We rent service robots to hotels by the month. They carry drinks, meals and towels to the rooms, and they get spilled on, leaned on and pushed about.

We need a hotel delivery robot with two locked compartments that open and shut under power, and a screen that serves as its face.

1. We will take 2,000 a year.
2. Two guests' orders travel apart, each up to 10 kg and 20 litres.
3. A compartment opens or shuts within 3 s. Its moving edge may press a hand with 10 N at most, and must bear 70 N when open.
4. It drives at 1.2 m/s and works 8 h on a charge.
5. It turns on the spot in a 700 mm doorway. It is at most 600 mm wide, 1,150 mm high and 60 kg.
6. Two people must be able to lift it, empty, into a van by hand.
7. With both compartments full it climbs 1:12 ramps and crosses 15 mm lift sills at low speed.
8. From full speed it stops within 1 m, also when full and going down such a ramp.
9. A touch on its base from any side stops the drive at 60 N or less. It must stop before stairs.
10. It charges itself on our docks. These have two level sprung contacts, 128 and 156 mm above the floor, which reach forward 20 mm and give 29 V and 5 A.
11. A litre spilled in a compartment must not reach anything electrical. What catches it must be washable.
12. Without power, staff must still be able to open both compartments and wheel the robot away.
13. One person changes the battery on site in 10 minutes with hand tools. Scuffed covers are changed one by one.
14. The screen measures at least 9 inches.

**Design reasoning**

The doorway settles the plan view first. A square base 520 wide has a diagonal of 735 mm and jams in a 700 mm opening. A round one of 520 turns within its own outline. So the base is round, with a driven wheel on each side of the centre, and the compartments are stacked in a narrower body above it. I plan on 56 kg empty and 76 kg full.

**How much weight the driven wheels may have**

If the driven wheels and four casters were all rigid, a shallow hollow in the floor would leave the driven wheels hanging. I therefore spring the wheels. Each hub motor sits on an arm that swings 6 degrees either way about a pin 95 mm ahead of the axle, which gives 10 mm at the wheel. The spring gives 2.8 N/mm × 36 mm = 100 N. Motor and arm add about 32 N, so the two tyres carry 264 N, nearly half the empty weight.

More would give better grip, but the casters need load too. I estimate the centre of mass at 360 mm up and 12 mm ahead of the axle. With 200 N on each tyre, the rear casters would lift in a level stop at 1.2 m/s². With 132 N they stay down on the level, and down a 1:12 ramp they have nothing to spare. The pivot lies only 45 mm above the floor, so braking takes 45/95 = 0.47 of the tyre's force off the wheel.

The full robot needs 76 × 9.81 / 12 = 62 N to climb the ramp. The motors' rated 5 N m gives 71 N at each 140 mm wheel. At 1.2 m/s the climb takes 75 W, from two motors of 150 W.

**A door that a hand can stop**

I consider drawers. A drawer moves its load as well: 12 kg at 0.1 m/s carries 0.06 J, which is 12 N over 5 mm of finger, before the motor pushes. That breaks the 10 N limit. A hinged leaf leaves the load at rest.

The hinge line lies inside the body. Two 10 mm steel goosenecks carry each leaf round the jamb, so nothing shows outside. A leaf of about 1.5 kg needs 0.2 N m on a ramp, and the foam pad at the shut position adds 0.3. The worm gearmotor gives 1.6 N m, or 1.9 after 22:26 gears, and swings the door 100 degrees in 2.5 s.

A worm can't be pushed back, so the gear sits in a friction clutch. Disc springs press with 515 N on two linings, and 515 × 2 × 0.25 × 8.8 mm = 2.3 N m. At the free edge, 348 mm out, that is 6.6 N. A sprung solenoid bolt does the locking.

An open door pushed with 70 N puts 24 N m on its stop. The stop is a screw head 24 mm from the hinge, which meets a horn on the drive frame with about 1,000 N. The gooseneck sees about 160 MPa at that screw's hole, before any notch effect. Both pieces are S355, and the frame is 5 mm thick.

**Skeleton and skin**

Load-bearing shells would save posts, but these covers will be changed when they are scuffed. So a skeleton takes the loads. It has a 5 mm steel chassis, a 3 mm deck on pillars, and four 20 × 20 slotted aluminium posts between a bottom shelf and a top plate. The ears serve as lifting handles. Each hooks over two 10 mm steel pins in a bracket on the front post. Half the robot is 275 N, and 137 N × 43 mm on a pin gives 60 MPa.

At 2,000 a year the visible covers, liners and door panels pay for moulds. They are ABS, mostly 3 mm thick, with draft, cored bosses and low ribs. Small holes across the pull are drilled afterwards. The cap is PC-ABS and the diffusers are opal polycarbonate. Sheet parts are laser-cut and bent, so they need no tools of their own. The exception is a small angle bracket used 20 times in each robot: 40,000 a year justify a progressive die. Suspension arms are milled, forks are sawn from an extruded channel, and pins and shafts are turned.

A lidar looks out of the 32 mm gap between base and body and sees about 220 degrees. A camera under the cap watches the floor ahead. Eight floor sensors look down through the chassis.

The skirt is the bumper. Each half floats on four rubber mounts of 4 N/mm, in front of three break switches in series, so a cut wire also reads as a bump.

Motors, casters, battery, driver, computers, sensors and latches are bought. One trunk cable climbs the left front post to a board on the top plate, which serves doors, latches and lights. The motor leads keep slack for the arms' swing. Each door drive is wired on the bench and has one plug.

The chassis is filled first. Deck, front skirt and shoulder follow, then the body frame with its liners, the doors, the flanks and the cap. Rear shell and rear skirt go on last, over finished wiring.

**Where it stands against the list**

The wider stance with its stiffer wheel springs, the wheel brakes and the larger battery aren't in the model yet, and hold up its release.

- Volume: the processes suit 2,000 a year.
- Compartments: met, with about 27 and 23 litres. Each liner rests on a steel shelf under its 10 kg. The weaker one, 2 mm thick and 326 mm across its flanges, sees about 18 MPa of the 140 that DC01 bears at least.
- Doors: 2.5 s at the motor's 8 rpm, and 0.2 s before it for the bolt, make 2.7 of the 3 s, met if creeping over the last 4 degrees adds no more than 0.3 s. The clutch's 6.6 N and some 3 N from the leaf's own swing come close to 10 N, so the force on a finger is to be tested. The 70 N is to be tested, because I expect the horn to give nearly 2 mm of the 2.3 it has to the flank.
- Speed: met, 164 rpm at the wheel, where 150 W at 5 N m allow 286.
- Running time: 512 Wh at a mean of 60 W is 8.5 h. A new pack meets that if the mean holds, which is to be measured; an aged one will fall short, so over the pack's life this is missed. Allowing 20% fade, the pack must start with 8 × 60 / 0.8 = 600 Wh, plus the wheel brakes' draw. At the same density that is at least 3.5 litres instead of 3, so 17 mm more height or 34 mm more length. Only 6 mm are free under the computer and 31 mm before the power board, so the layout round the pack has to be worked out anew.
- Size: met in outline, 520 wide and 1,005 high, and still within 600 on the wider base. On the spot, the ears sweep a circle of about 530, and the wider base up to 600, inside the doorway's 700. The parts add up to about 56 kg with the wiring, which is to be weighed. The changes take more than the 4 kg to spare: steel plates 40 mm wider all round add about 4, the battery 1 and the brakes perhaps 1. That makes 62 kg, so with them the 60 kg limit is missed until at least 2 kg come out of the plates.
- Lifting: the pins are ample, as even one alone would see 120 MPa, half of what mild steel bears; the ABS ears are to be tested. Each person lifts 28 kg, or 31 with the changes, by grips that are already 850 mm up. Whether two can raise it into a van that way has to be tried, and if not, it needs lower grips.
- Ramp: met. Of the 62 N needed, rated torque gives 142, and the tyres' 264 N grip with 158 at a friction of 0.6.
- Sill: to be tested at about 0.3 m/s. Stopped against it when full, the robot needs a push of some 250 N, and the motors' rated torque gives 142. It has to arrive rolling.
- Stopping: 0.6 m on the level. Full and down the ramp, a tyre friction of 0.6 leaves 0.81 m/s² and 0.9 m, before reaction time. Some 6 kg more make that over 1 m, so the wheel springs must press harder, which the wider stance allows. To be tested.
- Touch: to be tested, oblique pushes above all. 16 N moves a skirt half the 1 mm that opens a switch, and the switch adds its own force. At full speed the robot still needs its stopping distance, so the controller slows it first for whatever the lidar sees near its path.
- Stairs: to be tested. Straight ahead, the inner floor sensors lead the front casters by 79 mm, enough up to 0.4 m/s. Above that the robot depends on the camera. Near mapped stairs, or without the camera, the controller keeps it to 0.3 m/s, which stops in 38 mm.
- Dock: to be tested. The bars lie at both heights, nearly 10 mm behind the skirt's face, and are 80 mm long to forgive sideways error, but the robot backs on without seeing the dock.
- Spills: a lift-out TPE tray, which can be washed, catches them. With a rim of 17 mm it would hold 1.4 litres on the level, but only about 0.4 on a 1:12 ramp, and the rest could reach latches and looms. So the rim is 40 mm high. On the ramp the tray then holds a mean depth of 25 mm × 318 mm × 282 mm = 2.2 litres, which meets the litre at rest and at steady speed. In a stop down the ramp a litre stands nearly 40 mm deep at the mouth, just up to the rim, so slosh is to be tested. The rim can't be higher, as the upper door's stop screw passes 1 mm above it. Orders are lifted in over it, through 189 mm of clear height in the upper mouth.
- No power: the wheels roll free, with the brakes to come only while their lever is held, and an M3 screw put through a hole in the left flank draws each bolt. The doors have no handle, so whether fingers find a hold is to be tested.
- Service: the battery slides out of the front after two hatch screws, one strap screw and two plugs. The 10 minutes are to be timed. Changing covers one by one is only partly met: an upper flank needs the rear shell and the cap off first, a lower flank the upper one too, and the shoulder needs the body lifted off. Both skirts are screwed from outside, because screws behind the front one could be reached only with the body off. Can the buyer accept the rest?
- Screen: met, 10.1 inches.

Three more weaknesses remain. About 37 N forward at screen height, or somewhat less sideways, rocks the empty robot on its springs. People lean on it, so the casters must stand farther out, and the floor sensors with them, on a base up to 600 wide; toppling has to be tested. Plates, skirts and shoulder have to be redrawn for it. Without power it rolls down a ramp, as it has no mechanical brake. It needs spring-applied wheel brakes, freed by a held lever. At 82 kg, full and with the changes, holding takes 67 N × 70 mm = 4.7 N m, so they need about 7 N m in all to stop it rolling as well. Where they and their lever go beside the hub motors has to be worked out. Apart from the floor sensors and bumper, nothing watches the rear, so the controller backs it onto the dock at 0.08 m/s, which stops in 3 mm of the skirt's 6.

design.py (build123d, millimetres) builds the pieces and their assembly, and ends with product, the parts list, where each made piece names the folder of its shop programs. Its other words: bodies: what moves as one, the first standing still; joins: how the copies of a body hold; joints: a tree, each at 0 in the pose drawn; stops: copies that meet at the end of a range; couples: gears, screws, belts and cables; rolls: how it runs on the floor; springs: their two ends; order: each copy with the way it comes from, and how far; show: about six seconds of the product at work; along: threaded on before the wire is fixed; carries: the load of its use; yearly: how many are made in a year; spec: the ratings, loads, sizes and flows of such a product; drives: what moves each axis; tools: tool points with their payload; harnesses: wires and cables with their ends, holds and runs, cut to length. Part 1 of 5:

FILE: design.py
"""Hotel delivery robot: two locked compartments with powered doors on a round differential-drive base."""
from functools import cache
from math import acos, asin, atan, cos, degrees, pi, radians, sin, sqrt, tan

from build123d import *


# ---- Mouldings in general
WALL, SEAM, DRAFT = 3, 0.4, 1
RIB_T, RIB_H, SHELL_RIB_H, SKIRT_RIBS = 1.8, 7, 2.5, ((249, 110), (250.5, 215))  # the rings' edges as radius, height
BOSS_D, PILOT_D = 7, 2.9  # for thread-forming screws 3.5
CLEAR = {3: 3.4, 3.5: 4.2, 4: 4.5, 5: 5.5, 6: 6.6}  # clearance holes by screw size
TAP_DRILL = {3: 2.5, 4: 3.3, 5: 4.2, 6: 5}
CLINCH = {3: 4.2, 4: 5.4, 5: 6.4}  # holes for self-clinching nuts
STANDOFF_D = {3: CLINCH[3], 4: 7.1}
BOND = 0.1  # glue line

# ---- Base covers
BASE_R, CREASE_Z = 260, 250
SKIRT_FOOT, SKIRT_KNEE, SKIRT_BELLY, SKIRT_TOP = (254, 30), (255, 56), (258.5, 150), (253, 299)  # radius, height
BUMPER_Z, BUMPER_T = (39, 52), 1
# The skirt is the bumper: it floats up to 6 mm on eight rubber mounts of 4 N/mm, and 50 N or less open one of six switches behind it
FLOAT, MOUNT_D, MOUNT_H, MOUNT_STUD, MOUNT_TAP = 6, 15, 20, 10, 5
HATCH_X, HATCH_Z, HATCH_LEDGE = 91, 115, 8
HATCH_SCREW, HATCH_PEG = (82, -238, 289), (60, 119.5)
SHOULDER_Z, SHOULDER_R = 307, 242
EYE_Y, EYE_SIZE = -229.5, (62, 15)
EYE_LENS, EYE_RISE = (-228.5, 302), 45  # it sees from 31 to 60 degrees above level, past the body's rim
COLLAR_R, COLLAR_Y = 212, -90  # neck behind the lidar's field
TRAY_R, TRAY_Z = 250, 339
TRAY_COLLAR = 19  # round each hole, higher than the rim, so that nothing drips into the base

# ---- Body: a rounded square that flares into a circle below the waist and widens a little above it
BODY_Z, BODY_R = 356, 247
HALF_W, HALF_D, CORNER_R = 197, 182, 45
FLAT_X, FLAT_Y = HALF_W - CORNER_R, HALF_D - CORNER_R
FLARE_Z = (350, 630)
FLARE = [(1, 1), (0.86, 0.85), (0.6, 0.68), (0.37, 0.52), (0.21, 0.37), (0.1, 0.23), (0.04, 0.12), (0.01, 0.04), (0, 0)]  # roundness of front and flank, at even steps
WAIST_Z, FLANK_LEAN = 658, 2
SEAM_X = 154
GROOVE_H, GROOVE_FLOOR_H, GROOVE_DEPTH, GROOVE_END = 32, 26, 11, 132
LENS_H, LENS_DEPTH, LENS_WALL, LENS_TAPER = 25, 6, 1.6, 0.2
CLIP_YS, CLIP_W, CLIP_L, CLIP_T, BARB = (-120, -40, 95), 14, 6, 1.2, 0.7
BADGE_X, BADGE_TIP_X, BADGE_END_H, BADGE_H = 43, 10, 24, 50
DIP_X, DIP = 57, 14  # the doors give way round the badge

# ---- Doors, brow and window: right halves of their outlines as (x, z)
DOOR_X, DOOR_GAP, EDGE_GAP = 171, 2.4, 1.5
DOOR_HEAD = [(DOOR_X, 888), (72, 910), (59, 890), (9, 899)]
DOOR_FOOT = [(90, 375), (DOOR_X, 384)]
UPPER_DOOR = [(BADGE_TIP_X, WAIST_Z + GROOVE_H / 2 + DIP), (DIP_X, WAIST_Z + GROOVE_H / 2), (DOOR_X, WAIST_Z + GROOVE_H / 2), *DOOR_HEAD]
LOWER_DOOR = [*DOOR_FOOT, *((x, 2 * WAIST_Z - z) for x, z in UPPER_DOOR[2::-1])]
WINDOW = [(9, 904.5), (56, 896), (69, 917), (69, 923)]
WINDOW_T, WINDOW_SUNK, WINDOW_R = 2, 1, 7
DOOR_R, DOOR_HEAD_R, BEVEL_DEPTH, HEAD_BEVEL, BADGE_BEVEL = 4, 8, 1.5, 2.5, 7
BROW_LENS, BROW_DIP = (-176.6, 912.5), 35  # it sees the floor from 0.5 to 4 m before the skirt

# ---- Cap, in its own sloping frame: z = 0 is the top of its rim
CAP_Z, CAP_SLOPE = 964, 12
CAP_FRONT, CAP_REAR, CAP_HALF_W, CAP_R, CAP_RIM = -188, 185, (208, 211), 53, 7
CAP_BEND_Y, CAP_BEND, CAP_BLEND = 78, 7, 14
CROWN_FRONT, CROWN_REAR, CROWN_HALF_W, CROWN_R, CROWN_H = -96, 156, 122, 14, 16
SCREEN_Y, SCREEN_OPENING, GLASS_Z = -11, (219, 139), 12
MIC_Y, MIC_PITCH, MIC_D, MIC_SINK_Z = -138, 34, 3, 7.3
GRILLE, GRILLE_PITCH, GRILLE_HOLE = (152, 128), (9.5, 9), (5, 3.5)
CAP = Pos(0, 0, CAP_Z) * Rot(CAP_SLOPE, 0, 0)

# ---- Ears, on the flank: x along the cap's slope, y up from the rim, z outward
EAR_Y, EAR_L, EAR_OUT = -14, 122, 51
EAR_TOP, EAR_KNEE, EAR_BOTTOM, EAR_WALL = -14, -80, -147, 2.5
EAR_WINDOW, EAR_WINDOW_AT = (55, 28), (-113, 30)
EAR_LENS, EAR_LENS_Y = (98, 32), -47
EAR_INSERT_Y = -109
EAR_BOSS, EAR_GUSSET = (36, -76, 24), 10
EAR_PIN, EAR_PIN_PLAY, EAR_PIN_PRESS, EAR_SOCKET, EAR_SOCKET_Y = (10, 60), 0.4, 0.02, (15.5, 28), -78  # two steel pins take a lift at the ear into the post
EAR_BRACKET, EAR_BRACKET_Z, EAR_SCREW_ZS = (12, 55, 50), 846, (852, 869)

# ---- Chassis and running gear
PLATE_R, CHASSIS_Z, CHASSIS_T = 245, 95, 5
FLOOR_Z = CHASSIS_Z + CHASSIS_T
THIN, THICK, HEAVY = 2, 3, 4  # sheet for brackets
WHEEL_D, WHEEL_W, TRACK = 140, 45, 380
AXLE_Z, AXLE_D, AXLE_FLATS, AXLE_END = WHEEL_D / 2, 16, 12, 138
CASTER_AXES, CASTER_D, CASTER_TRAIL, CASTER_HOLES, CASTER_PLATE_T = ((100, -162), (118, 149)), 75, 20, (48, 36), 3
ARM_X, ARM_T, ARM_R, ARM_TOP, ARM_SWING = 150, 20, 12, 98, 6
ARM_NECK, ARM_TAIL, TAIL_ZS = (24, 36), 68, (119.5, 130.5)  # the tail runs between the two rubber stops
PIVOT_Y, PIVOT_Z, PIN_D, PIN_PLAY, PIN_HEAD, PIN_GROOVE, PIN_TIP = -95, 45, 10, 0.05, (14, 3), (8, 1.05), 3  # a low pivot: braking unloads the wheel by only 0.47 of the tyre's force
ARM_WELL, SEAT_GAP = (-70, 47), 2  # the lower spring seat rises and falls in the well
BUSH_D, BUSH_PRESS, BUSH_L, BUSH_FLANGE = 12, 0.04, 9, (18, 1)  # s7 in H7
FORK_W, FORK_L, FORK_PITCH, FORK_CHEEK, FORK_WEB, FORK_R = 32.6, 32, 18, 5, 12, 2
FORK_PIN, FORK_PINS = (4, 16), [(s * 7, s * 12) for s in (1, -1)]  # two spring pins set each wheel's toe
CLAMP_L, CLAMP_T, CLAMP_PITCH, CLAMP_GAP = 50, 10, 32, 0.5
SPRING_D, SPRING_WIRE, SPRING_COILS, SPRING_L, SPRING_FREE = 26, 2.5, 11, 80, 116  # 2.8 N/mm; each wheel bears 132 N, and all casters stay down in a stop at 1.2 m/s2 down 1:12
SEAT_D, SEAT_T, SPIGOT_D, SEAT_H, SEAT_SINK = 28, 3, 20, 8, 11.2
BUFFER_D, BUFFER_FOOT_D, BUFFER_L, BUFFER_Y = 15, 19, 40, 26
TOWER_X, TOWER_FOOT_X, TOWER_W, TOWER_Z = 128, 102, 74, ARM_TOP + 2 * SEAT_T + SPRING_L
DROOP_Y = 60
AXLE_SEAT, PIN_GRIP = AXLE_D + 0.1, FORK_W + 0.3
CLAMP_TAP, SEAT_TAP = (16, 20), (14, 18)  # thread, drill
LEAD_IN = 0.5

# ---- Base frame and what it carries
DECK_Z = 275
DECK_TOP = DECK_Z + THICK
PILLAR, PILLAR_D, PILLAR_TAP, PILLAR_DRILL = (190, 105), 20, 15, 19
NECK_X, NECK_YS = 170, (-70, 90)
SHOULDER_WELL = (100, 140)
BATTERY, BATTERY_Y, BATTERY_Z, BATTERY_PLAY = (150, 200, 100), -85, HATCH_Z + HATCH_LEDGE + THIN, 2  # it slides out over the hatch's sill
BATTERY_FEET, STRAP_W, STRAP_FOOT, PAD, PAD_GAP = (178, 80), 40, 24, (30, 40, 6), 4.5
STRAP_SCREW_Y = 8 - BATTERY[1] / 2 - PAD_GAP - STRAP_FOOT
DRIVER, DRIVER_AT, DRIVER_HOLES, DRIVER_Z, WASHER_T = (97, 150, 31), (62, 130), (60, 140), CHASSIS_Z + 8, 0.8
COMPUTER, COMPUTER_Y, COMPUTER_HOLES = (130, 110, 36), -15, (144, 80)
LIDAR, LIDAR_Y, LIDAR_HOLES = (56, 56, 24), -165, (43, 43)
CAMERA, CAMERA_PITCH, CAMERA_TAP, CAMERA_HOLE = (60, 14, 12), {"back": 40, "underside": 30}, 5, (-80, -196)
SENSOR_PLATE, SENSOR_SCREWS, SENSOR_GAP = (114, 80), (96, 64), 2
DOCK_Y, DOCK_W, DOCK_TOP = 232, 110, 270
BLOCK, BLOCK_Z, BLOCK_WALL, BLOCK_BOSS = (100, 88, 14), 154, 2.5, (78, 66)  # the bars lie deeper than the skirt floats; the dock's sprung bars reach in to them
BAR, BAR_YS, STUD_PITCH, NUT_H, LUG_T = (80, 12, 3), (-26, 2), 44, 3.2, 0.8
STAND_R, STAND_TURN, STAND, STAND_SCREWS = 243, 50, (36, 20, 104), (18, 12)  # the switch stands, behind the skirt
STAND_SLOT = (7, 5)  # travel, width: with the skirts on, each stand is slid from below until its switch opens, drawn back 1 mm and screwed tight
MID_STAND_R, MID_STAND, MID_STAND_SCREWS, MID_FEELER_DROP = 239.7, (40, 26, 26), (28, 15), 15  # under the chassis, straight ahead and astern
SKIRT_STOP_R, SKIRT_STOP_W = 250, 76  # the chassis stops the skirt before a middle switch bottoms
BREAKER, BREAKER_DEPTH, BREAKER_Z = (28, 22), 28, 148
FEELER, FEELER_DEPTH, FEELER_OUT, FEELER_Z = (16, 12), 24, 13.3, 188
CLIFF, CLIFF_PITCH, CLIFF_SIGHT = (18, 12, 9), 28, 10
CLIFF_R, CLIFF_TURNS = 235, {"inner": 20, "outer": 64}  # a ring of eight: on any course a sensor passes an edge before a wheel does
FAN, FAN_Z, FAN_PITCH = (60, 15), 234, 50
BOARD_T = 1.6
POWER_BOARD, POWER_BOARD_AT = (110, 150), (-68, 123)
BODY_BOARD, BODY_BOARD_AT = (170, 100), (0, 30)
BOARD_EDGE, STANDOFF_L = 5, 12
MIC_BOARD, MIC_BOARD_Z, MIC_SCREW_X = (150, 22), -6, 68
BUSHING = (22, 26, 29)  # bore, hole, flange
MOTOR_HOLE, FLOOR_HOLE, TAIL_HOLE = (40, 34), (-22, -182), (0, 180)
BATTERY_LIPS = (24, 114)  # sides, rear

# ---- Body frame, liners and door drives
SHELF_Z, SHELF_R, MID_TOP, TOP_Z = 365, 236, 662, 900
SHELF_TOP, TOP_TOP = SHELF_Z + THICK, TOP_Z + THIN
POST, POST_X, POST_YS, POST_SLOT, POST_LIP, POST_CORE, POST_TAP = 20, 173, (-15, 120), 6.2, 1.8, 4.2, 14
POST_IN, POST_OUT = POST_X - POST / 2, POST_X + POST / 2
TOP_HALF_W, TOP_FRONT = 192, -176
PANEL_HALF_W, PANEL_TOP, BUTTON_Z = 125, 966, 936
BUTTONS = {"stop": (0, 22.3), "power": (45, 16.2), "release": (-45, 16.2)}  # x, hole (IEC 60947-5-1)
STOP_DEPTH, PUSH_DEPTH = 38, 26
LOOM_X, LOOM_YS, WAIST_LEAD_X = 174, (-45, 17), 166
TRAY_BOSS = (195, 105)
BRACKET_W, BRACKET_FOOT, BRACKET_H, BRACKET_HOLE = 16, 19, 17, (12, 10)
SKIRT_BRACKETS = {"foot": (150, 187, FLOOR_Z, 1), "top": (115, 212, DECK_Z, -1)}  # x, y, z, standing or hanging
ACCESS_D, FLANK_FOOT = 12, (178, 143)
TAB_SCREW, TAB_W, TAB_ZS, TAB_SEAT, TAB_DRAFT, TAB_NOTCH_R = (148, -174), 12, (0.25, 1.55), 1.65, 0.6, 4.5  # the lower flank's front foot; its tip and its screw's seat above the shelf
LINER_W, LINER_L, LINER_R, LINER_DRAFT, LINER_Y = 315, 342, 18, 0.7, -166
LINERS = {"lower": (SHELF_TOP, 275), "upper": (MID_TOP, 235)}  # floor, height
LINER_SCREWS, LINER_ACCESS_D = {"lower": (200, 240), "upper": (240, 240)}, 9
SPILL_WALL, SPILL_H, SPILL_FLARE, SPILL_LIP, SPILL_PRESS, SPILL_POCKET = 1.6, 40, 16, 5, 0.15, (11, 2.6)  # the tray holds 2.2 litres on a 1:12 ramp; its rim passes under the upper door's dog
HINGE, DOOR_SWING = (177, -146), 100
DRIVE_Z = {"lower": 455, "upper": 705}  # underside of each drive frame
DRIVE_H, DRIVE_OUT, DRIVE_WEB_Y, DRIVE_NOSE_R, DRIVE_SCREW_ZS = 125, 193, -122, 14, (25, 95)
DRIVE_T, DRIVE_TAPER_Y, DRIVE_HEEL, DRIVE_TAIL = 5, -96, (180, -37), 9  # the flanges taper to their heels, before the post and its loom
SHAFT_D, SHAFT_PLAY, SHAFT_FLAT, SHAFT_ENDS = 8, 0.01, 3.2, (-7.5, 166)
SHAFT_FLATS, SHAFT_TAP = [(SHAFT_ENDS[0], -1.5), (5.5, 17), (DRIVE_H + 4, SHAFT_ENDS[1])], (6, 8)
BEARING_D, BEARING_W, BEARING_FLANGE = 22, 7, (25, 1.5)  # F608
BEARING_SEAT, SEAT_LEAD_IN = BEARING_D - 0.01, 0.3  # M7
SHAFT_CLIP_Z, SHAFT_GROOVE = DRIVE_H + BEARING_FLANGE[1], (6, 0.75)  # DIN 6799 6
NECK_T, NECK_W, NECK_R, NECK_SPOKE, NECK_HUB_R, NECK_ZS, NECK_SCREW_XS = 10, 10, 35, 145, 10, (6, 155), (70, 122)
NECK_FOOT = 13
DOG_R, DOG_D, HORN_RING_R, HORN_GAP = 24, 8.5, 19, 2.3  # the screw head that stops the open door, and the horn that it meets
CLUTCH_Z, CLUTCH_D, CLUTCH_FLANGE, SLEEVE_D, SLEEVE_PLAY, LINING_T = DRIVE_H + 3, 22, 7, 12, 0.04, 1
DISC_D, DISC_T, DISC_H, DISCS = 25, 0.7, 1.15, 3  # 1.6 high when free; in series they give 515 N over 1.35 mm, and the gear slips between its linings at 2.3 N m
THRUST_T, SLEEVE_FLATS, SLEEVE_THREAD = 1.5, 10.5, 9
GEAR_Z = CLUTCH_Z + CLUTCH_FLANGE + LINING_T
MODULE, GEAR_TEETH, PINION_TEETH, GEAR_W, HUB_D, HUB_L, BACKLASH = 1, 26, 22, 6, 16, 8, 0.1
THRUST_Z = GEAR_Z + GEAR_W + LINING_T
GUARD = [(192.5, -104), (158.7, -104), (158.7, -156), (166, -163.5), (183, -163.5), (189.5, -153.5), (192.5, -143)]
GUARD_H, GUARD_WALL, GUARD_SCREW_YS = 26, 2, (-97, -88)
MESH_ANGLE, MOTOR_TURN, MOTOR_SHAFT_D = 85, -2, 6  # the motor lies along the flank
MOTOR_HOLES = [(x, y) for x in (-9, 9) for y in (-9, 24)]
SWITCH_ANGLES, SWITCH_SCREW_R, SWITCH_LEAD, VANE = (100, 65), 24, 4, 24  # shut, open; from the beam the motor creeps on to the stop
SWITCH_PEG, SWITCH_PEG_R = (2.5, 2), 16
INNER_Y, INNER_HALF_W, INNER_WALL = -165, 143, 2
INNER_Z = {"lower": (394, 622), "upper": (698, 874)}
BOLT_Y, BOLT_Z, BOLT_D, BOLT_TRAVEL, STRIKE_X, STRIKE_PITCH, LATCH_PITCH = -138, 75, 6, 6, -150, 18, 28
STRIKE_SCREW_X, STRIKE_WINDOW, BOLT_PLAY, STRIKE_LIP, RELEASE_D = -133, 11, 0.6, (17, 20), 4  # the lip's length and angle
BOLT_TAIL, BOLT_TAP = 16, 6
SEAL, SEAL_AT, SEAL_TURN = (8, 16, 5), (-163.3, -173.8, 140), 17
FLAG_R, FLAG_H, FLAG_PRESS = 14.5, 7.7, 0.09
RAIL_X, RAIL_W, RAIL_Z, RAIL_BOSS_YS, RAIL_LEG_Y = 145, 18, -14, (-115, 45), 85
SCREEN, SCREEN_EARS, SCREEN_EAR_Z = (238, 158, 22), (252, 120), -1
GASKET_W, GASKET_T, GASKET_GAP = 4, 1, 0.7
SPEAKER_D, SPEAKER_Z = 58, -18
KEEPER_W, KEEPER_Y, KEEPER_HOLES = 28, -160, (14, -170)
AERIAL, AERIAL_XS, AERIAL_Y = (50, 12, 0.6), (-70, 0, 70), 140
MID_FLANGE, MID_SCREW_Z, MID_REAR, SHELF_PIN = 20, 650, 165, (3, 18)
SHELF_PIN_Z = MID_TOP - MID_FLANGE - SHELF_PIN[0] / 2
LED_PITCH, STRIP, LENSLET = 1000 / 60, (10, 0.4), (9, 0.5)
EAR_STRIP_Y, FLANK_STRIP_Y, FLANK_STRIP_Z, FLOOR_STRIP_Y = -52, 56, WAIST_Z + 5.4, -204
PLUGS = {"XT60": (15, 7.4, 8), "XT30": (10.5, 5.5, 6), "Mini-Fit 2x4": (18, 10, 10), "Micro-Fit 2x2": (7.2, 7.2, 6), "JST XH 3": (10, 6, 5), "JST XH 4": (12.5, 6, 5), "JST XH 5": (15, 6, 5),
         "JST PH 2": (6, 4.8, 4.5), "JST GH 8": (11.5, 4.5, 3), "RJ45": (11.9, 6.9, 13), "USB-A": (12.5, 5.1, 12), "USB-C": (8.4, 2.6, 6.5), "U.FL": (2, 2, 0.8)}  # the room that each takes in its socket

X, Y, Z = Vector(1, 0, 0), Vector(0, 1, 0), Vector(0, 0, 1)
SIDES = (1, -1)  # right, left
ON_FLOOR = (Align.CENTER, Align.CENTER, Align.MIN)
HANGING = (Align.CENTER, Align.CENTER, Align.MAX)


# ======== Places

def corners(width, depth, about=(0, 0)):
    return [(about[0] + i * width / 2, about[1] + j * depth / 2) for j in (-1, 1) for i in SIDES]


def polar(about, radius, angle):
    return about[0] + radius * cos(radians(angle)), about[1] + radius * sin(radians(angle))


def frame(at, z_dir, x_dir=None):
    return Plane(origin=at, z_dir=z_dir, x_dir=x_dir).location


def flank_x(z):
    return HALF_W + (z - WAIST_Z) * tan(radians(FLANK_LEAN))


def ear_place(side):
    """On the leaning flank, square to the cap's slope."""
    a, b = (Vector(side * flank_x(p.Z), p.Y, p.Z) for p in ((CAP * Pos(0, y, 0)).position for y in (EAR_Y, EAR_Y + side)))
    return frame(a, (side * cos(radians(FLANK_LEAN)), 0, -sin(radians(FLANK_LEAN))), b - a)


MOTOR_AT = polar(HINGE, MODULE * (GEAR_TEETH + PINION_TEETH) / 2, MESH_ANGLE)
MOTOR_PLACE = Pos(MOTOR_AT) * Rot(0, 0, MOTOR_TURN)
FLAT_ANGLE = MESH_ANGLE + 180
PINION_ANGLE = MESH_ANGLE + 180 / PINION_TEETH
CASTERS = [(s * x, y) for x, y in CASTER_AXES for s in SIDES]
TRAY_BOSSES = corners(2 * TRAY_BOSS[0], 2 * TRAY_BOSS[1])
PILLARS = corners(2 * PILLAR[0], 2 * PILLAR[1])
NECKS = [(s * NECK_X, y) for y in NECK_YS for s in SIDES]
POSTS = [(s * POST_X, y) for y in POST_YS for s in SIDES]
POST_HOLES = [z0 + z - SHELF_TOP for z0 in DRIVE_Z.values() for z in DRIVE_SCREW_ZS] + [z - SHELF_TOP for z in EAR_SCREW_ZS]
EAR_SOCKET_X = ((ear_place(1) * Pos(0, EAR_SOCKET_Y)).position.Y - POST_YS[0]) / Plane(ear_place(1)).x_dir.Y  # the front one is in line with the post
EAR_PINS = [(round(p.Y, 1), round(p.Z, 1)) for p in ((ear_place(1) * Pos(s * EAR_SOCKET_X, EAR_SOCKET_Y, EAR_SOCKET[1] + 5)).position for s in SIDES)]
TRUNK = (-LOOM_X, LOOM_YS[1])
MICS = [((k - 1.5) * MIC_PITCH, MIC_Y) for k in range(4)]
DOCK = frame((0, DOCK_Y, BLOCK_Z), Y, -X)
FLANK_BOSS_YS, BROW_BOSS, REAR_WELL, REAR_SCREW_X, SILL_SCREW, RAIL_SCREW_X = (-100, 70), (100, -167), (70, 222), 105, (70, -200), 22
WAIST_SCREW_Z = {"lower": WAIST_Z - 6, "upper": WAIST_Z + 6}
DOG_AT = polar(HINGE, DOG_R, NECK_SPOKE)
STANDS = [Rot(0, 0, turn) * Pos(0, -STAND_R, FLOOR_Z) for turn in (STAND_TURN, -STAND_TURN, 180 - STAND_TURN, 180 + STAND_TURN)]  # front and rear, right and left
MID_STANDS = [Rot(0, 0, turn) * frame((0, -MID_STAND_R, CHASSIS_Z), -Z, -X) for turn in (0, 180)]  # front, rear
FEELERS = [*(stand * frame((0, 0, FEELER_Z - FLOOR_Z), -Y, Z) for stand in STANDS), *(stand * frame((0, 0, MID_FEELER_DROP), -Y, X) for stand in MID_STANDS)]
MID_STAND_HOLES = [(s * MID_STAND_SCREWS[0] / 2, MID_STAND_SCREWS[1]) for s in SIDES]
CLIFFS = {f"{half} {hand} {track}": Rot(0, 0, about + way * side * turn) * Pos(0, -CLIFF_R, FLOOR_Z)
          for half, about, way in (("front", 0, 1), ("rear", 180, -1)) for hand, side in (("right", 1), ("left", -1)) for track, turn in CLIFF_TURNS.items()}
BREAKER_AT = STANDS[3] * frame((0, 0, BREAKER_Z - FLOOR_Z), -Y, Z)
SEALS = {level: Pos(0, 0, z0) * frame(SEAL_AT, -Y, X) * Rot(0, -SEAL_TURN, 0) for level, z0 in DRIVE_Z.items()}
NECK_SCREWS = [(x, z + NECK_T / 2) for z in NECK_ZS for x in NECK_SCREW_XS]
STRIKE_SCREWS = [(STRIKE_SCREW_X, BOLT_Z + s * STRIKE_PITCH / 2) for s in SIDES]
INNER_SCREWS = [(-NECK_SCREW_XS[1], z + NECK_T / 2) for z in NECK_ZS]

WHEELS = {side: frame((0, 0, AXLE_Z), side * X, Y) for side in SIDES}
EYE = Pos(0, *EYE_LENS) * Rot(90 - EYE_RISE, 0, 0) * Pos(0, 0, -CAMERA[2])
BROW_EYE = Pos(0, *BROW_LENS) * Rot(90 + BROW_DIP, 0, 0) * Pos(0, 0, -CAMERA[2])
BROW_FOOT_Y = -143
BOARDS = {"Power board": Pos(*POWER_BOARD_AT, CHASSIS_Z + STANDOFF_L), "Body board": Pos(*BODY_BOARD_AT, TOP_Z + STANDOFF_L),
          "Microphone board": CAP * Pos(0, MIC_Y, MIC_BOARD_Z) * Rot(0, 180, 0)}
LEVELS = ("lower", "upper")
HANDS = [(1, "right", 1), (2, "left", -1)]
DOORS = list(enumerate(LEVELS, 1))
UNITS = {"Battery": [Pos(0, BATTERY_Y, BATTERY_Z)], "Servo driver": [Pos(*DRIVER_AT, DRIVER_Z)], "Computer": [frame((0, COMPUTER_Y, DECK_Z), -Z, X)],
         "Lidar": [Pos(0, LIDAR_Y, DECK_Z)], "Depth camera": [EYE, BROW_EYE], "Touchscreen": [CAP * Pos(0, SCREEN_Y)]}
SOCKETS = {  # of the bought units, in their own frames
    "Battery": {name: (kind, frame((-45, -BATTERY[1] / 2, z), -Y, X)) for name, kind, z in (("output", "XT60", 45), ("CAN", "JST XH 3", 70))},
    "Servo driver": {name: (kind, Pos(x, y, DRIVER[2])) for name, kind, x, y in (
        ("supply", "XT30", -30, 40), ("CAN", "JST XH 5", -38, -33), ("left", "Mini-Fit 2x4", -8, -50), ("right", "Mini-Fit 2x4", 30, -50))},
    "Computer": {"supply": ("Micro-Fit 2x2", frame((-50, -COMPUTER[1] / 2, 20), -Y, X)), "network": ("RJ45", frame((-COMPUTER[0] / 2, -32, 22), -X, Y)),
                 **{name: ("USB-A", frame((x, COMPUTER[1] / 2, 24), Y, X)) for name, x in (("lidar", 12), ("camera", -30))}},
    "Lidar": {"data": ("USB-C", frame((0, 0, 0), -Z, X))},
    "Depth camera": {"data": ("USB-C", frame((-CAMERA[0] / 2, 0, 4), -X, Y))},
    "Touchscreen": {"microphones": ("JST GH 8", frame((-65, -SCREEN[1] / 2, -6), -Y, X)),
                    **{name: (kind, frame((x, SCREEN[1] / 2, z), Y, X)) for name, kind, x, z in (
                        ("left", "JST PH 2", -108, -3), ("network", "RJ45", -45, -3), ("supply", "JST XH 4", 15, -5), ("camera", "USB-A", 85, -4), ("right", "JST PH 2", 108, -3),
                        *((f"aerial {n}", "U.FL", x - 22, 6) for n, x in enumerate(AERIAL_XS, 1)))}},
}
GROMMETS = {  # plate: (its top, places)
    "Chassis": (FLOOR_Z, [*((s * MOTOR_HOLE[0], MOTOR_HOLE[1]) for s in SIDES), FLOOR_HOLE, TAIL_HOLE]),
    "Deck": (DECK_TOP, [TRUNK, CAMERA_HOLE]), "Bottom shelf": (SHELF_TOP, [TRUNK]), "Top plate": (TOP_TOP, [(s * LOOM_X, y) for y in LOOM_YS for s in SIDES])}
FLOOR_LIGHT = frame((0, FLOOR_STRIP_Y, CHASSIS_Z), -Z, X)
AERIALS = [CAP * Pos(x, CAP_BEND_Y, CROWN_H - WALL) * Rot(-CAP_BEND, 0, 0) * Pos(0, AERIAL_Y - CAP_BEND_Y, 0) for x in AERIAL_XS]
TRAY_BACK = BATTERY_Y + BATTERY[1] / 2 + THIN
TRAY_SIDE, TRAY_LIP_Y = BATTERY[0] / 2 + BATTERY_PLAY + THIN, 74
TIE_MOUNTS = {  # name: (what it sticks on, place); the bundle runs along the mount's x
    "right motor": ("Battery tray-1", frame((MOTOR_HOLE[0], TRAY_BACK, 140), Y, Z)),
    "left motor": ("Battery tray-1", frame((-MOTOR_HOLE[0], TRAY_BACK, 140), Y, Z)),
    **{f"battery {name}": ("Battery tray-1", frame((-TRAY_SIDE, BATTERY_Y + way * TRAY_LIP_Y, BATTERY_Z + 13), -X, Y)) for name, way in (("front", -1), ("rear", 1))},
    **{f"floor {name}": ("Chassis-1", frame((x, y, FLOOR_Z), Z, along)) for name, x, y, along in (
        ("rear", -90, 10, Y), ("side", -108, -75, Y), ("front", -112, -160, Y), ("nose", -58, -200, X), ("right", 50, -200, X), ("tail", -2, 204, X), ("dock", 124, 196, X),
        ("front right", 162, -124, X), ("front left", -162, -124, X), ("rear right", 162, 124, X), ("rear left", -162, 124, X))},
    "trunk": ("Spring tower-2", frame((-TOWER_X, TRUNK[1], 168), X, Z)),
    "computer": ("Deck-1", frame((-78, 105, DECK_Z), -Z, X)),
    "base camera": ("Deck-1", frame((CAMERA_HOLE[0], -150, DECK_Z), -Z, Y)),
    **{f"{level} drive {name}": (f"Drive frame-{n}", Pos(0, 0, DRIVE_Z[level]) * place) for n, level in DOORS
       for name, place in (("foot", frame((178, -78, 0), -Z, Y)), ("web", frame((POST_IN, -100, 45), X, Z)))},
    "doors loom": ("Top plate-1", Pos(132, LOOM_YS[0], TOP_TOP)),
    "latches loom": ("Top plate-1", Pos(-132, LOOM_YS[0], TOP_TOP)),
    "camera left": ("Top plate-1", Pos(-40, -115, TOP_TOP)),
    "camera front": ("Top plate-1", frame((100, -70, TOP_TOP), Z, Y)),
    "camera rear": ("Top plate-1", frame((100, 50, TOP_TOP), Z, Y)),
}
OTHER_SIDE = Pos(0, 0, 2 * WAIST_Z) * Rot(0, 180, 0)


def board_holes(size, about=(0, 0)):
    """At the corners and in the middle of the long edges."""
    x, y = (length / 2 - BOARD_EDGE for length in size)
    return corners(2 * x, 2 * y, about) + [(about[0] + s * x * (x < y), about[1] + s * y * (y < x)) for s in SIDES]


def bracket_place(at, inward, up=Z):
    return frame(at, up, inward.cross(up))


def down(points, z):
    """Places of screws that go in from above."""
    return [Pos(x, y, z) for x, y in points]


def up(points, z):
    return [frame((x, y, z), -Z) for x, y in points]


# ======== Brackets and screws, by what they hold
# Machine screws, set screws and the clutches' nuts have a locking patch (DIN 267-28), which their names leave out

BRACKETS = {
    **{f"{end} skirt {level}": [bracket_place((s * x, way * y, z + rise * MOUNT_H), -way * Y, rise * Z) for s in SIDES]
       for end, way in (("front", -1), ("rear", 1)) for level, (x, y, z, rise) in SKIRT_BRACKETS.items()},
    "flank feet": [bracket_place((s * FLANK_FOOT[0], FLANK_FOOT[1], SHELF_TOP), -s * X) for s in SIDES],
    **{f"{name} flank": [bracket_place((s * TOP_HALF_W, y, TOP_TOP), -s * X) for y in FLANK_BOSS_YS] for name, s in (("right", 1), ("left", -1))},
    "brow": [bracket_place((s * BROW_BOSS[0], BROW_BOSS[1], TOP_TOP), Y) for s in SIDES],
    "rear shell": [bracket_place((s * REAR_WELL[0], REAR_WELL[1], SHELF_TOP), -Y) for s in SIDES],
    "cap": [bracket_place((s * RAIL_X, RAIL_LEG_Y, TOP_TOP), -Y) for s in SIDES],
}
IN_UPRIGHT, ON_UPRIGHT = frame((0, THIN, BRACKET_HOLE[1]), Y), frame((0, -THIN, BRACKET_HOLE[1]), -Y)
WITH_NUTS = ("front skirt foot", "front skirt top", "rear skirt foot", "rear skirt top", "rear shell", "cap")
STUDS = [(s * STUD_PITCH / 2, y) for y in BAR_YS for s in SIDES]
LINER_SPOTS = {level: corners(*pitch, (0, LINER_Y + LINER_L / 2)) for level, pitch in LINER_SCREWS.items()}

FASTENERS = {
    "casters": ("Screw M5x8", up([p for c in CASTERS for p in corners(*CASTER_HOLES, c)], CHASSIS_Z - CASTER_PLATE_T)),
    "forks": ("Screw M5x16", down(corners(2 * ARM_X, FORK_PITCH, (0, PIVOT_Y)), FLOOR_Z)),
    "fork pins": ("Fork pin", down([(s * ARM_X + x, PIVOT_Y + y) for s in SIDES for x, y in FORK_PINS], FLOOR_Z + 1 - FORK_PIN[1])),
    "towers": ("Screw M5x10", down(corners(2 * (TOWER_FOOT_X + 10), TOWER_W - 22), FLOOR_Z + HEAVY)),
    "buffers": ("Screw M5x10", down([(s * ARM_X, BUFFER_Y) for s in SIDES], TOWER_Z + HEAVY)),
    "top seats": ("Sunk screw M5x12", up([(s * ARM_X, 0) for s in SIDES], TOWER_Z - SEAT_H)),
    **{f"{name} clamp": ("Cap screw M6x20", up([(s * ARM_X, k * CLAMP_PITCH / 2) for k in SIDES], AXLE_Z - AXLE_FLATS / 2 - CLAMP_T)) for name, s in (("right", 1), ("left", -1))},
    **{f"{name} seat": ("Sunk screw M5x20", down([(s * ARM_X, 0)], ARM_TOP + SEAT_H)) for name, s in (("right", 1), ("left", -1))},
    "battery standoffs": ("Tall standoff", down(corners(*BATTERY_FEET, (0, BATTERY_Y)), CHASSIS_Z)),
    "battery tray": ("Screw M4x8", down(corners(*BATTERY_FEET, (0, BATTERY_Y)), BATTERY_Z)),
    "strap": ("Screw M5x10", down([(0, BATTERY_Y + STRAP_SCREW_Y)], BATTERY_Z + THICK)),
    **{use: (piece, [stand * frame((s * STAND_SCREWS[0] / 2, STAND_SCREWS[1], z), way) for stand in STANDS for s in SIDES]) for use, piece, z, way in (
        ("stand nuts", "Clinch nut M4", THIN, Z), ("stand washers", "Washer", -CHASSIS_T, -Z), ("stands", "Screw M4x10", -CHASSIS_T - WASHER_T, -Z))},
    "middle stands": ("Screw M4x6", [stand * place for stand in MID_STANDS for place in down(MID_STAND_HOLES, THIN)]),
    "cliff sensors": ("Screw M3x6", [place * Pos(s * CLIFF_PITCH / 2, 0, THIN) for place in CLIFFS.values() for s in SIDES]),
    "driver standoffs": ("Short standoff", down(corners(*DRIVER_HOLES, DRIVER_AT), CHASSIS_Z)),  # lift it off a caster's screws
    "driver": ("Screw M4x8", down(corners(*DRIVER_HOLES, DRIVER_AT), DRIVER_Z + THIN)),
    "power standoffs": ("Standoff", down(board_holes(POWER_BOARD, POWER_BOARD_AT), CHASSIS_Z)),
    "power board": ("Screw M3x6", down(board_holes(POWER_BOARD, POWER_BOARD_AT), CHASSIS_Z + STANDOFF_L + BOARD_T)),
    "studs": ("Stud", [DOCK * p for p in up(STUDS, BLOCK[2] + BAR[2])]),  # self-clinching; their flush heads are left undrawn
    "stud nuts": ("Nut", [DOCK * p for p in up(STUDS, BLOCK[2] - BLOCK_WALL)]),
    "lug nuts": ("Nut", [DOCK * p for p in up(STUDS[1::2], BLOCK[2] - BLOCK_WALL - NUT_H - LUG_T)]),
    "contact block": ("Tapping screw 9.5", [DOCK * p for p in up(corners(*BLOCK_BOSS), -THIN)]),
    "fan": ("Screw M4x20", [frame((x, DOCK_Y - THIN - FAN[1], z), -Y) for x, z in corners(FAN_PITCH, FAN_PITCH, (0, FAN_Z))]),
    "dock bracket": ("Screw M4x6", down([(s * 40, DOCK_Y - 12) for s in SIDES], FLOOR_Z + THIN)),
    "pillar feet": ("Screw M6x16", up(PILLARS, CHASSIS_Z)),
    "pillar heads": ("Screw M6x16", down(PILLARS, DECK_TOP)),
    "neck feet": ("Screw M6x16", up(NECKS, DECK_Z)),
    "neck heads": ("Screw M6x16", down(NECKS, SHELF_TOP)),
    "computer": ("Screw M4x8", up(corners(*COMPUTER_HOLES, (0, COMPUTER_Y)), DECK_Z - THIN)),
    "lidar": ("Screw M3x8", up(corners(*LIDAR_HOLES, (0, LIDAR_Y)), DECK_Z - THICK)),
    "sensor plate": ("Screw M4x8", up(corners(*SENSOR_SCREWS, (0, LIDAR_Y)), DECK_Z - THICK)),
    "base camera": ("Screw M3x6", [EYE * frame((s * CAMERA_PITCH["underside"] / 2, -CAMERA[1] / 2 - THICK, CAMERA[2] / 2), -Y) for s in SIDES]),
    "hatch": ("Tapping screw 9.5", [frame((s * HATCH_SCREW[0], *HATCH_SCREW[1:]), -Y) for s in SIDES]),
    "shoulder": ("Screw M4x8", down(corners(2 * SHOULDER_WELL[0], 2 * SHOULDER_WELL[1]), DECK_TOP + 2)),
    "body tray": ("Tapping screw 13", down(TRAY_BOSSES, SHELF_TOP)),
    "post feet": ("Screw M5x12", up(POSTS, SHELF_Z)),
    "post heads": ("Screw M5x12", down(POSTS, TOP_TOP)),
    "shelf pins": ("Shelf pin", [frame((s * (POST_IN - THICK + SHELF_PIN[1]), y, SHELF_PIN_Z), -s * X) for y in POST_YS for s in SIDES]),
    "shelf nuts": ("Slot nut", [frame((s * (POST_IN + POST_LIP), y, MID_SCREW_Z), s * X, Z) for s in SIDES for y in POST_YS]),
    **{use: (piece, [frame((s * (POST_IN - THIN - over), y, MID_SCREW_Z), -s * X) for s in SIDES for y in POST_YS])
       for use, piece, over in (("shelf washers", "Washer", 0), ("middle shelf", "Screw M4x8", WASHER_T))},
    **{f"{level} flank nuts": ("Slot nut", [frame((s * (POST_OUT - POST_LIP), y, z), -s * X, Z) for s in SIDES for y in POST_YS]) for level, z in WAIST_SCREW_Z.items()},
    **{f"{level} flanks": ("Screw M4x8", [frame((s * (POST_OUT + WALL), y, z), s * X) for s in SIDES for y in POST_YS]) for level, z in WAIST_SCREW_Z.items()},
    "flank tabs": ("Screw M4x8", down([(s * TAB_SCREW[0], TAB_SCREW[1]) for s in SIDES], SHELF_TOP + TAB_SEAT)),
    **{f"{level} liner": ("Screw M4x8", down(LINER_SPOTS[level], z + WALL)) for level, (z, _) in LINERS.items()},
    "sill": ("Screw M4x10", down([(s * SILL_SCREW[0], SILL_SCREW[1]) for s in SIDES], DOOR_FOOT[0][1] - EDGE_GAP)),
    "waist rail": ("Screw M4x8", [frame((s * RAIL_SCREW_X, GROOVE_DEPTH - HALF_D, WAIST_SCREW_Z["lower"]), -Y) for s in SIDES]),
    "body standoffs": ("Standoff", down(board_holes(BODY_BOARD, BODY_BOARD_AT), TOP_Z)),
    "body board": ("Screw M3x6", down(board_holes(BODY_BOARD, BODY_BOARD_AT), TOP_Z + STANDOFF_L + BOARD_T)),
    "brow camera": ("Screw M3x6", [BROW_EYE * p for p in up([(s * CAMERA_PITCH["back"] / 2, 0) for s in SIDES], -THIN)]),
    "camera bracket": ("Screw M4x6", down([(s * 10, BROW_FOOT_Y) for s in SIDES], TOP_TOP + THIN)),
    "keepers": ("Screw M4x6", down([(s * RAIL_X + k * KEEPER_HOLES[0] / 2, KEEPER_HOLES[1]) for s in SIDES for k in SIDES], TOP_TOP + THIN)),
    **{f"{name} ear": ("Tapping screw 13", [ear_place(s) * p for p in up([(k * EAR_BOSS[0], EAR_BOSS[1]) for k in SIDES], EAR_BOSS[2] - 2)]) for name, s in (("right", 1), ("left", -1))},
    "ear brackets": ("Screw M5x30", [frame((s * POST_IN, POST_YS[0], z), -s * X) for s in SIDES for z in EAR_SCREW_ZS]),
    "screen": ("Tapping screw 9.5", [CAP * p for p in up(corners(*SCREEN_EARS, (0, SCREEN_Y)), SCREEN_EAR_Z - THIN)]),
    "microphones": ("Tapping screw 9.5", [CAP * p for p in up([(s * MIC_SCREW_X, MIC_Y) for s in SIDES], MIC_BOARD_Z - BOARD_T)]),
    "cap rails": ("Tapping screw 13", [CAP * p for p in up([(s * RAIL_X, y) for s in SIDES for y in RAIL_BOSS_YS], RAIL_Z - THIN)]),
    "rear shell top": ("Screw M4x8", [frame((s * REAR_SCREW_X, HALF_D, BUTTON_Z), Y) for s in SIDES]),
}
for use, places in BRACKETS.items():
    FASTENERS[f"{use} brackets"] = ("Screw M4x8" if places[0].position.Z == SHELF_TOP else "Screw M4x6", [p * Pos(0, BRACKET_HOLE[0], THIN) for p in places])
    if "skirt" in use:
        FASTENERS[f"{use} mounts"] = ("Skirt mount", [p * Pos(0, BRACKET_HOLE[0], -MOUNT_H) for p in places])
    FASTENERS[use] = ("Screw M3x6", [p * ON_UPRIGHT for p in places]) if use in WITH_NUTS else ("Tapping screw 9.5", [p * IN_UPRIGHT for p in places])
    if use in WITH_NUTS:
        FASTENERS[f"{use} nuts"] = ("Clinch nut M3", [p * IN_UPRIGHT for p in places])
for level, z0 in DRIVE_Z.items():
    flat, pinion_flat = Vector(polar((0, 0), 1, FLAT_ANGLE)), Vector(polar((0, 0), 1, PINION_ANGLE))
    hubs = {"shaft": (NECK_ZS[0] + NECK_T / 2, CLUTCH_Z + CLUTCH_FLANGE / 2), "head": (NECK_ZS[1] + NECK_T / 2,)}
    FASTENERS |= {
        f"{level} motor": ("Screw M3x10", down([tuple((MOTOR_PLACE * Pos(at)).position)[:2] for at in MOTOR_HOLES], z0 + DRIVE_H)),
        f"{level} switches": ("Screw M3x6", up([polar(HINGE, SWITCH_SCREW_R, a) for a in SWITCH_ANGLES], z0 - THIN)),
        **{f"{level} {use}": ("Set screw", [frame(Vector(*HINGE, z0 + z) + flat * (SHAFT_FLAT + 5), flat) for z in heights]) for use, heights in hubs.items()},
        f"{level} guard": ("Screw M3x6", down([(MOTOR_AT[0], y) for y in GUARD_SCREW_YS], z0 + DRIVE_H + GUARD_WALL)),
        f"{level} dog": ("Cap screw M5x8", up([DOG_AT], z0 + NECK_ZS[0])),
        f"{level} flag": ("Screw M3x6", up([HINGE], z0 + SHAFT_ENDS[0] - THIN)),
        f"{level} pinion": ("Set screw", [frame(Vector(*MOTOR_AT, z0 + GEAR_Z - HUB_L / 2) + pinion_flat * (MOTOR_SHAFT_D / 2 - 0.5 + 5), pinion_flat)]),
        f"{level} door panel": ("Tapping screw 9.5", [frame((x, INNER_Y, z0 + z), Y) for x, z in INNER_SCREWS]),
        f"{level} strike": ("Tapping screw 13", [frame((x, INNER_Y + THIN, z0 + z), Y) for x, z in STRIKE_SCREWS]),
        f"{level} goosenecks": ("Tapping screw 25", [frame((x, INNER_Y + NECK_FOOT, z0 + z), Y) for x, z in NECK_SCREWS]),
        f"{level} drive": ("Screw M5x25", [frame((POST_OUT, y, z0 + z), X) for y in POST_YS for z in DRIVE_SCREW_ZS]),
        f"{level} latch plate": ("Screw M5x25", [frame((-POST_OUT, POST_YS[0], z0 + z), -X) for z in DRIVE_SCREW_ZS]),
        f"{level} latch": ("Screw M3x6", [frame((-POST_IN - THICK, BOLT_Y, z0 + BOLT_Z + s * LATCH_PITCH / 2), -X) for s in SIDES]),
    }
CLINCHED = {  # sheet that is too thin to tap: (its thickness, {screws: the thickness that they hold})
    "Dock bracket-1": (THIN, {"fan": FAN[1]}),
    "Deck-1": (THICK, {"computer": THIN, "sensor plate": THICK, "shoulder": THIN, "front skirt top mounts": 0, "rear skirt top mounts": 0}),
    "Battery tray-1": (THIN, {"strap": THICK}),
    "Bottom shelf-1": (THICK, {"lower liner": WALL, "sill": DOOR_FOOT[0][1] - EDGE_GAP - SHELF_TOP, "rear shell brackets": THIN, "flank feet brackets": THIN, "flank tabs": TAB_SEAT}),
    "Middle shelf-1": (THIN, {"upper liner": WALL, "waist rail": WALL}),
    "Top plate-1": (THIN, {"keepers": THIN, "camera bracket": THIN, "rear shell top": WALL, **{f"{use} brackets": THIN for use in ("brow", "cap", "right flank", "left flank")}}),
    **{f"Latch plate-{n}": (THICK, {f"{level} latch plate": POST}) for n, level in DOORS},
}
for host, (sheet, grips) in CLINCHED.items():
    size = FASTENERS[next(iter(grips))][0].split()[1][:2]
    FASTENERS[f"{host} nuts"] = (f"Clinch nut {size}", [place * frame((0, 0, -grip - sheet), -Z) for use, grip in grips.items() for place in FASTENERS[use][1]])


def seats(piece):
    return [place for name, places in FASTENERS.values() if name == piece for place in places]


def spots(*uses):
    """Where these screws stand, seen from above."""
    return [(place.position.X, place.position.Y) for use in uses for place in FASTENERS[use][1]]


# ======== Shared features

def prism(points, plane, start, end, radius=0, taper=0):
    """A polygon on a plane, with rounded corners, drawn from start to end along the plane's normal."""
    with BuildPart() as part:
        with BuildSketch(plane.offset(start)) as outline:
            Polygon(*points, align=None)
            if radius:
                fillet(outline.vertices(), radius)
        face = outline.sketch.face()
        way = plane.z_dir * (1 if end > start else -1)
        extrude(face if face.normal_at().dot(way) > 0 else -face, abs(end - start), taper=taper)
    return part.part


def whole(half):
    """A symmetric outline from its right half."""
    return [*half, *((-x, z) for x, z in reversed(half))]


def span(u0, u1, v0, v1):
    return [(u0, v0), (u1, v0), (u1, v1), (u0, v1)]


def block(x0, x1, y0, y1, z0, z1):
    return Solid.make_box(x1 - x0, y1 - y0, z1 - z0, Plane((x0, y0, z0)))


def rod(at, way, d, length, draft=0):
    """A cylinder from a point along a direction; with draft it grows on its way."""
    plane = Plane(origin=at, z_dir=way)
    if draft:
        return Solid.make_cone(d / 2, d / 2 + length * tan(radians(draft)), length, plane)
    return Solid.make_cylinder(d / 2, length, plane)


def pilot(at, way, depth):
    """The cored hole for a thread-forming screw."""
    return rod(at, way, PILOT_D, depth, -0.6)


def bossed(room, ends, way):
    """The room inside a shell, less screw bosses that run from their free ends to the wall and are cored down to it."""
    with BuildPart() as part:
        add(room)
        for end in map(Vector, ends):
            reach = min(d for p, _ in room.find_intersection_points(Axis(end, way)) if (d := (p - end).dot(way)) > 0)
            add(rod(end, way, BOSS_D, reach + 6, DRAFT), mode=Mode.SUBTRACT)
            add(pilot(end - way, way, reach + 0.5))
    return part.part


def floor_ribs(z, way):
    """A ring and six spokes that stiffen a round cover"""
    with BuildPart() as part:
        with BuildSketch(Plane.XZ):
            Polygon(*[(60 + x, z + way * h) for x, h in whole([(RIB_T / 2, 0), (RIB_T / 3, RIB_H)])], align=None)
        revolve()
        with BuildSketch(Plane.XY.offset(z)), PolarLocations(110, 6):
            Rectangle(90, RIB_T)
        extrude(amount=way * RIB_H, taper=2)
    return part.part

# ======== Base covers

def skirt_band(outer, inner, z0=SKIRT_FOOT[1], z1=SKIRT_TOP[1]):
    """The front half of the barrel, between two depths under its face; its edges slope for draft."""
    with BuildPart() as part:
        with BuildSketch(Plane.XZ):
            with BuildLine():
                rims = []
                for depth in (outer, inner):
                    foot, knee, belly, crease, top = ((r - depth, z) for r, z in (SKIRT_FOOT, SKIRT_KNEE, SKIRT_BELLY, (BASE_R, CREASE_Z), SKIRT_TOP))
                    Line(foot, knee)
                    ThreePointArc(knee, belly, crease)
                    Line(crease, top)
                    rims.append((foot, top))
                for a, b in zip(*rims):
                    Line(a, b)
            make_face()
            Polygon((SKIRT_FOOT[0] - 20, z0 + 1.4), (SKIRT_FOOT[0] + 20, z0 - 1.4), (SKIRT_TOP[0] + 20, z1 + 1.4), (SKIRT_TOP[0] - 20, z1 - 1.4), align=None, mode=Mode.INTERSECT)
        revolve(axis=-Axis.Z, revolution_arc=180)
        split(bisect_by=Plane.XZ.offset(SEAM / 2))
    return part.part


def skirt_ribs():
    """Two rings inside the barrel"""
    with BuildPart() as part:
        with BuildSketch(Plane.XZ), Locations(*SKIRT_RIBS):
            Polygon((0, -RIB_T / 4), (RIB_H, -RIB_T / 2 - 0.1), (RIB_H, RIB_T / 2 + 0.1), (0, RIB_T / 4), align=None)
        revolve()
    return part.part


SKIRT_FIXINGS = [Vector(side * x, -y, z + rise * (MOUNT_H + BRACKET_HOLE[1])) for x, y, z, rise in SKIRT_BRACKETS.values() for side in SIDES]


def skirt_half():
    """Half of the skirt with its ribs and screw wells."""
    with BuildPart() as part:
        add(skirt_band(0, WALL))
        for side in SIDES:
            field = [(105, -BASE_R), (BASE_R - 12, -BASE_R), (BASE_R - 17, 0), (110, 0)]
            add(skirt_ribs() & prism([(side * x, y) for x, y in field], Plane.XY, 0, CREASE_Z))
        for end in SKIRT_FIXINGS:  # screw wells
            reach = min((p - end).length for p, _ in part.part.find_intersection_points(Axis(end, -Y)))
            add(rod(end, -Y, 12, reach + 8, DRAFT) - skirt_band(-14, WALL / 2))
            add(rod(end - Y * THIN, -Y, 8, 30, DRAFT), mode=Mode.SUBTRACT)
            add(rod(end, -Y, CLEAR[3], WALL), mode=Mode.SUBTRACT)
    return part.part


def hatch_field(grow, top=SKIRT_TOP[1] + 10):
    """The hatch's outline, bevelled like a plug."""
    grow += 1
    return prism(span(-HATCH_X - grow, HATCH_X + grow, HATCH_Z - grow, top), Plane.XZ, BASE_R + 1, BASE_R - 35, 4, taper=4)


def make_front_skirt():
    x, y, z = HATCH_SCREW
    with BuildPart() as part:
        add(skirt_half())
        add(skirt_band(WALL - 1, WALL + 2.2) & hatch_field(2.5))  # ledge under the hatch
        add([rod((side * x, y + 4.5, z), -Y, 16.5, 7, DRAFT) for side in SIDES])
        add(skirt_band(-6, WALL + 0.2, z1=SKIRT_TOP[1] + 5) & hatch_field(2 * SEAM), mode=Mode.SUBTRACT)
        add(hatch_field(-HATCH_LEDGE, DECK_Z), mode=Mode.SUBTRACT)
        for side in SIDES:
            add(rod((side * x, y + 2, z), -Y, 13, 8, DRAFT), mode=Mode.SUBTRACT)
            add(rod((side * x, y + 12, z), -Y, BOSS_D, 8, DRAFT))
            add(pilot((side * x, y, z), Y, 13), mode=Mode.SUBTRACT)
            add(rod((side * HATCH_PEG[0], -BASE_R, HATCH_PEG[1]), Y, 3.4, 30), mode=Mode.SUBTRACT)
    return part.part


def make_rear_skirt():
    """Built facing the front, like its twin, and turned round in the assembly"""
    with BuildPart() as part:
        add(skirt_half())
        with BuildSketch(Plane.XZ.offset(BASE_R / 2)):
            with Locations((0, BLOCK_Z)):
                RectangleRounded(BLOCK[0] + 2 * FLOAT, BLOCK[1] + 3, 7)
            with Locations((0, FAN_Z - 9)), GridLocations(8, 0, 8, 1):
                SlotOverall(40, 4, rotation=90)
            with Locations(((SKIRT_BELLY[0] - WALL / 2) * sin(radians(STAND_TURN)), BREAKER_Z)):  # a finger reaches the sunk main switch, beside the dock
                RectangleRounded(BREAKER[1], BREAKER[0] + 8, 4)
        extrude(amount=BASE_R / 2 + 1, mode=Mode.SUBTRACT)
    return part.part


def make_hatch():
    x, y, z = HATCH_SCREW
    with BuildPart() as part:
        add(skirt_band(0, WALL) & hatch_field(0))
        for side in SIDES:
            add(rod((side * x, y + 2, z), -Y, 12.4, 7) - skirt_band(-10, 1))
            add(rod((side * x, y, z), -Y, 9, 10, 3), mode=Mode.SUBTRACT)
            add(rod((side * x, y, z), Y, CLEAR[3.5], 5), mode=Mode.SUBTRACT)
            add(rod((side * HATCH_PEG[0], 18 - BASE_R, HATCH_PEG[1]), -Y, 2.8, 6.5, DRAFT))
    return part.part


def make_bumper_strip():
    """The rub strip round the skirt's foot."""
    with BuildPart() as part:
        add(skirt_band(-BUMPER_T, 0, *BUMPER_Z))
    return part.part
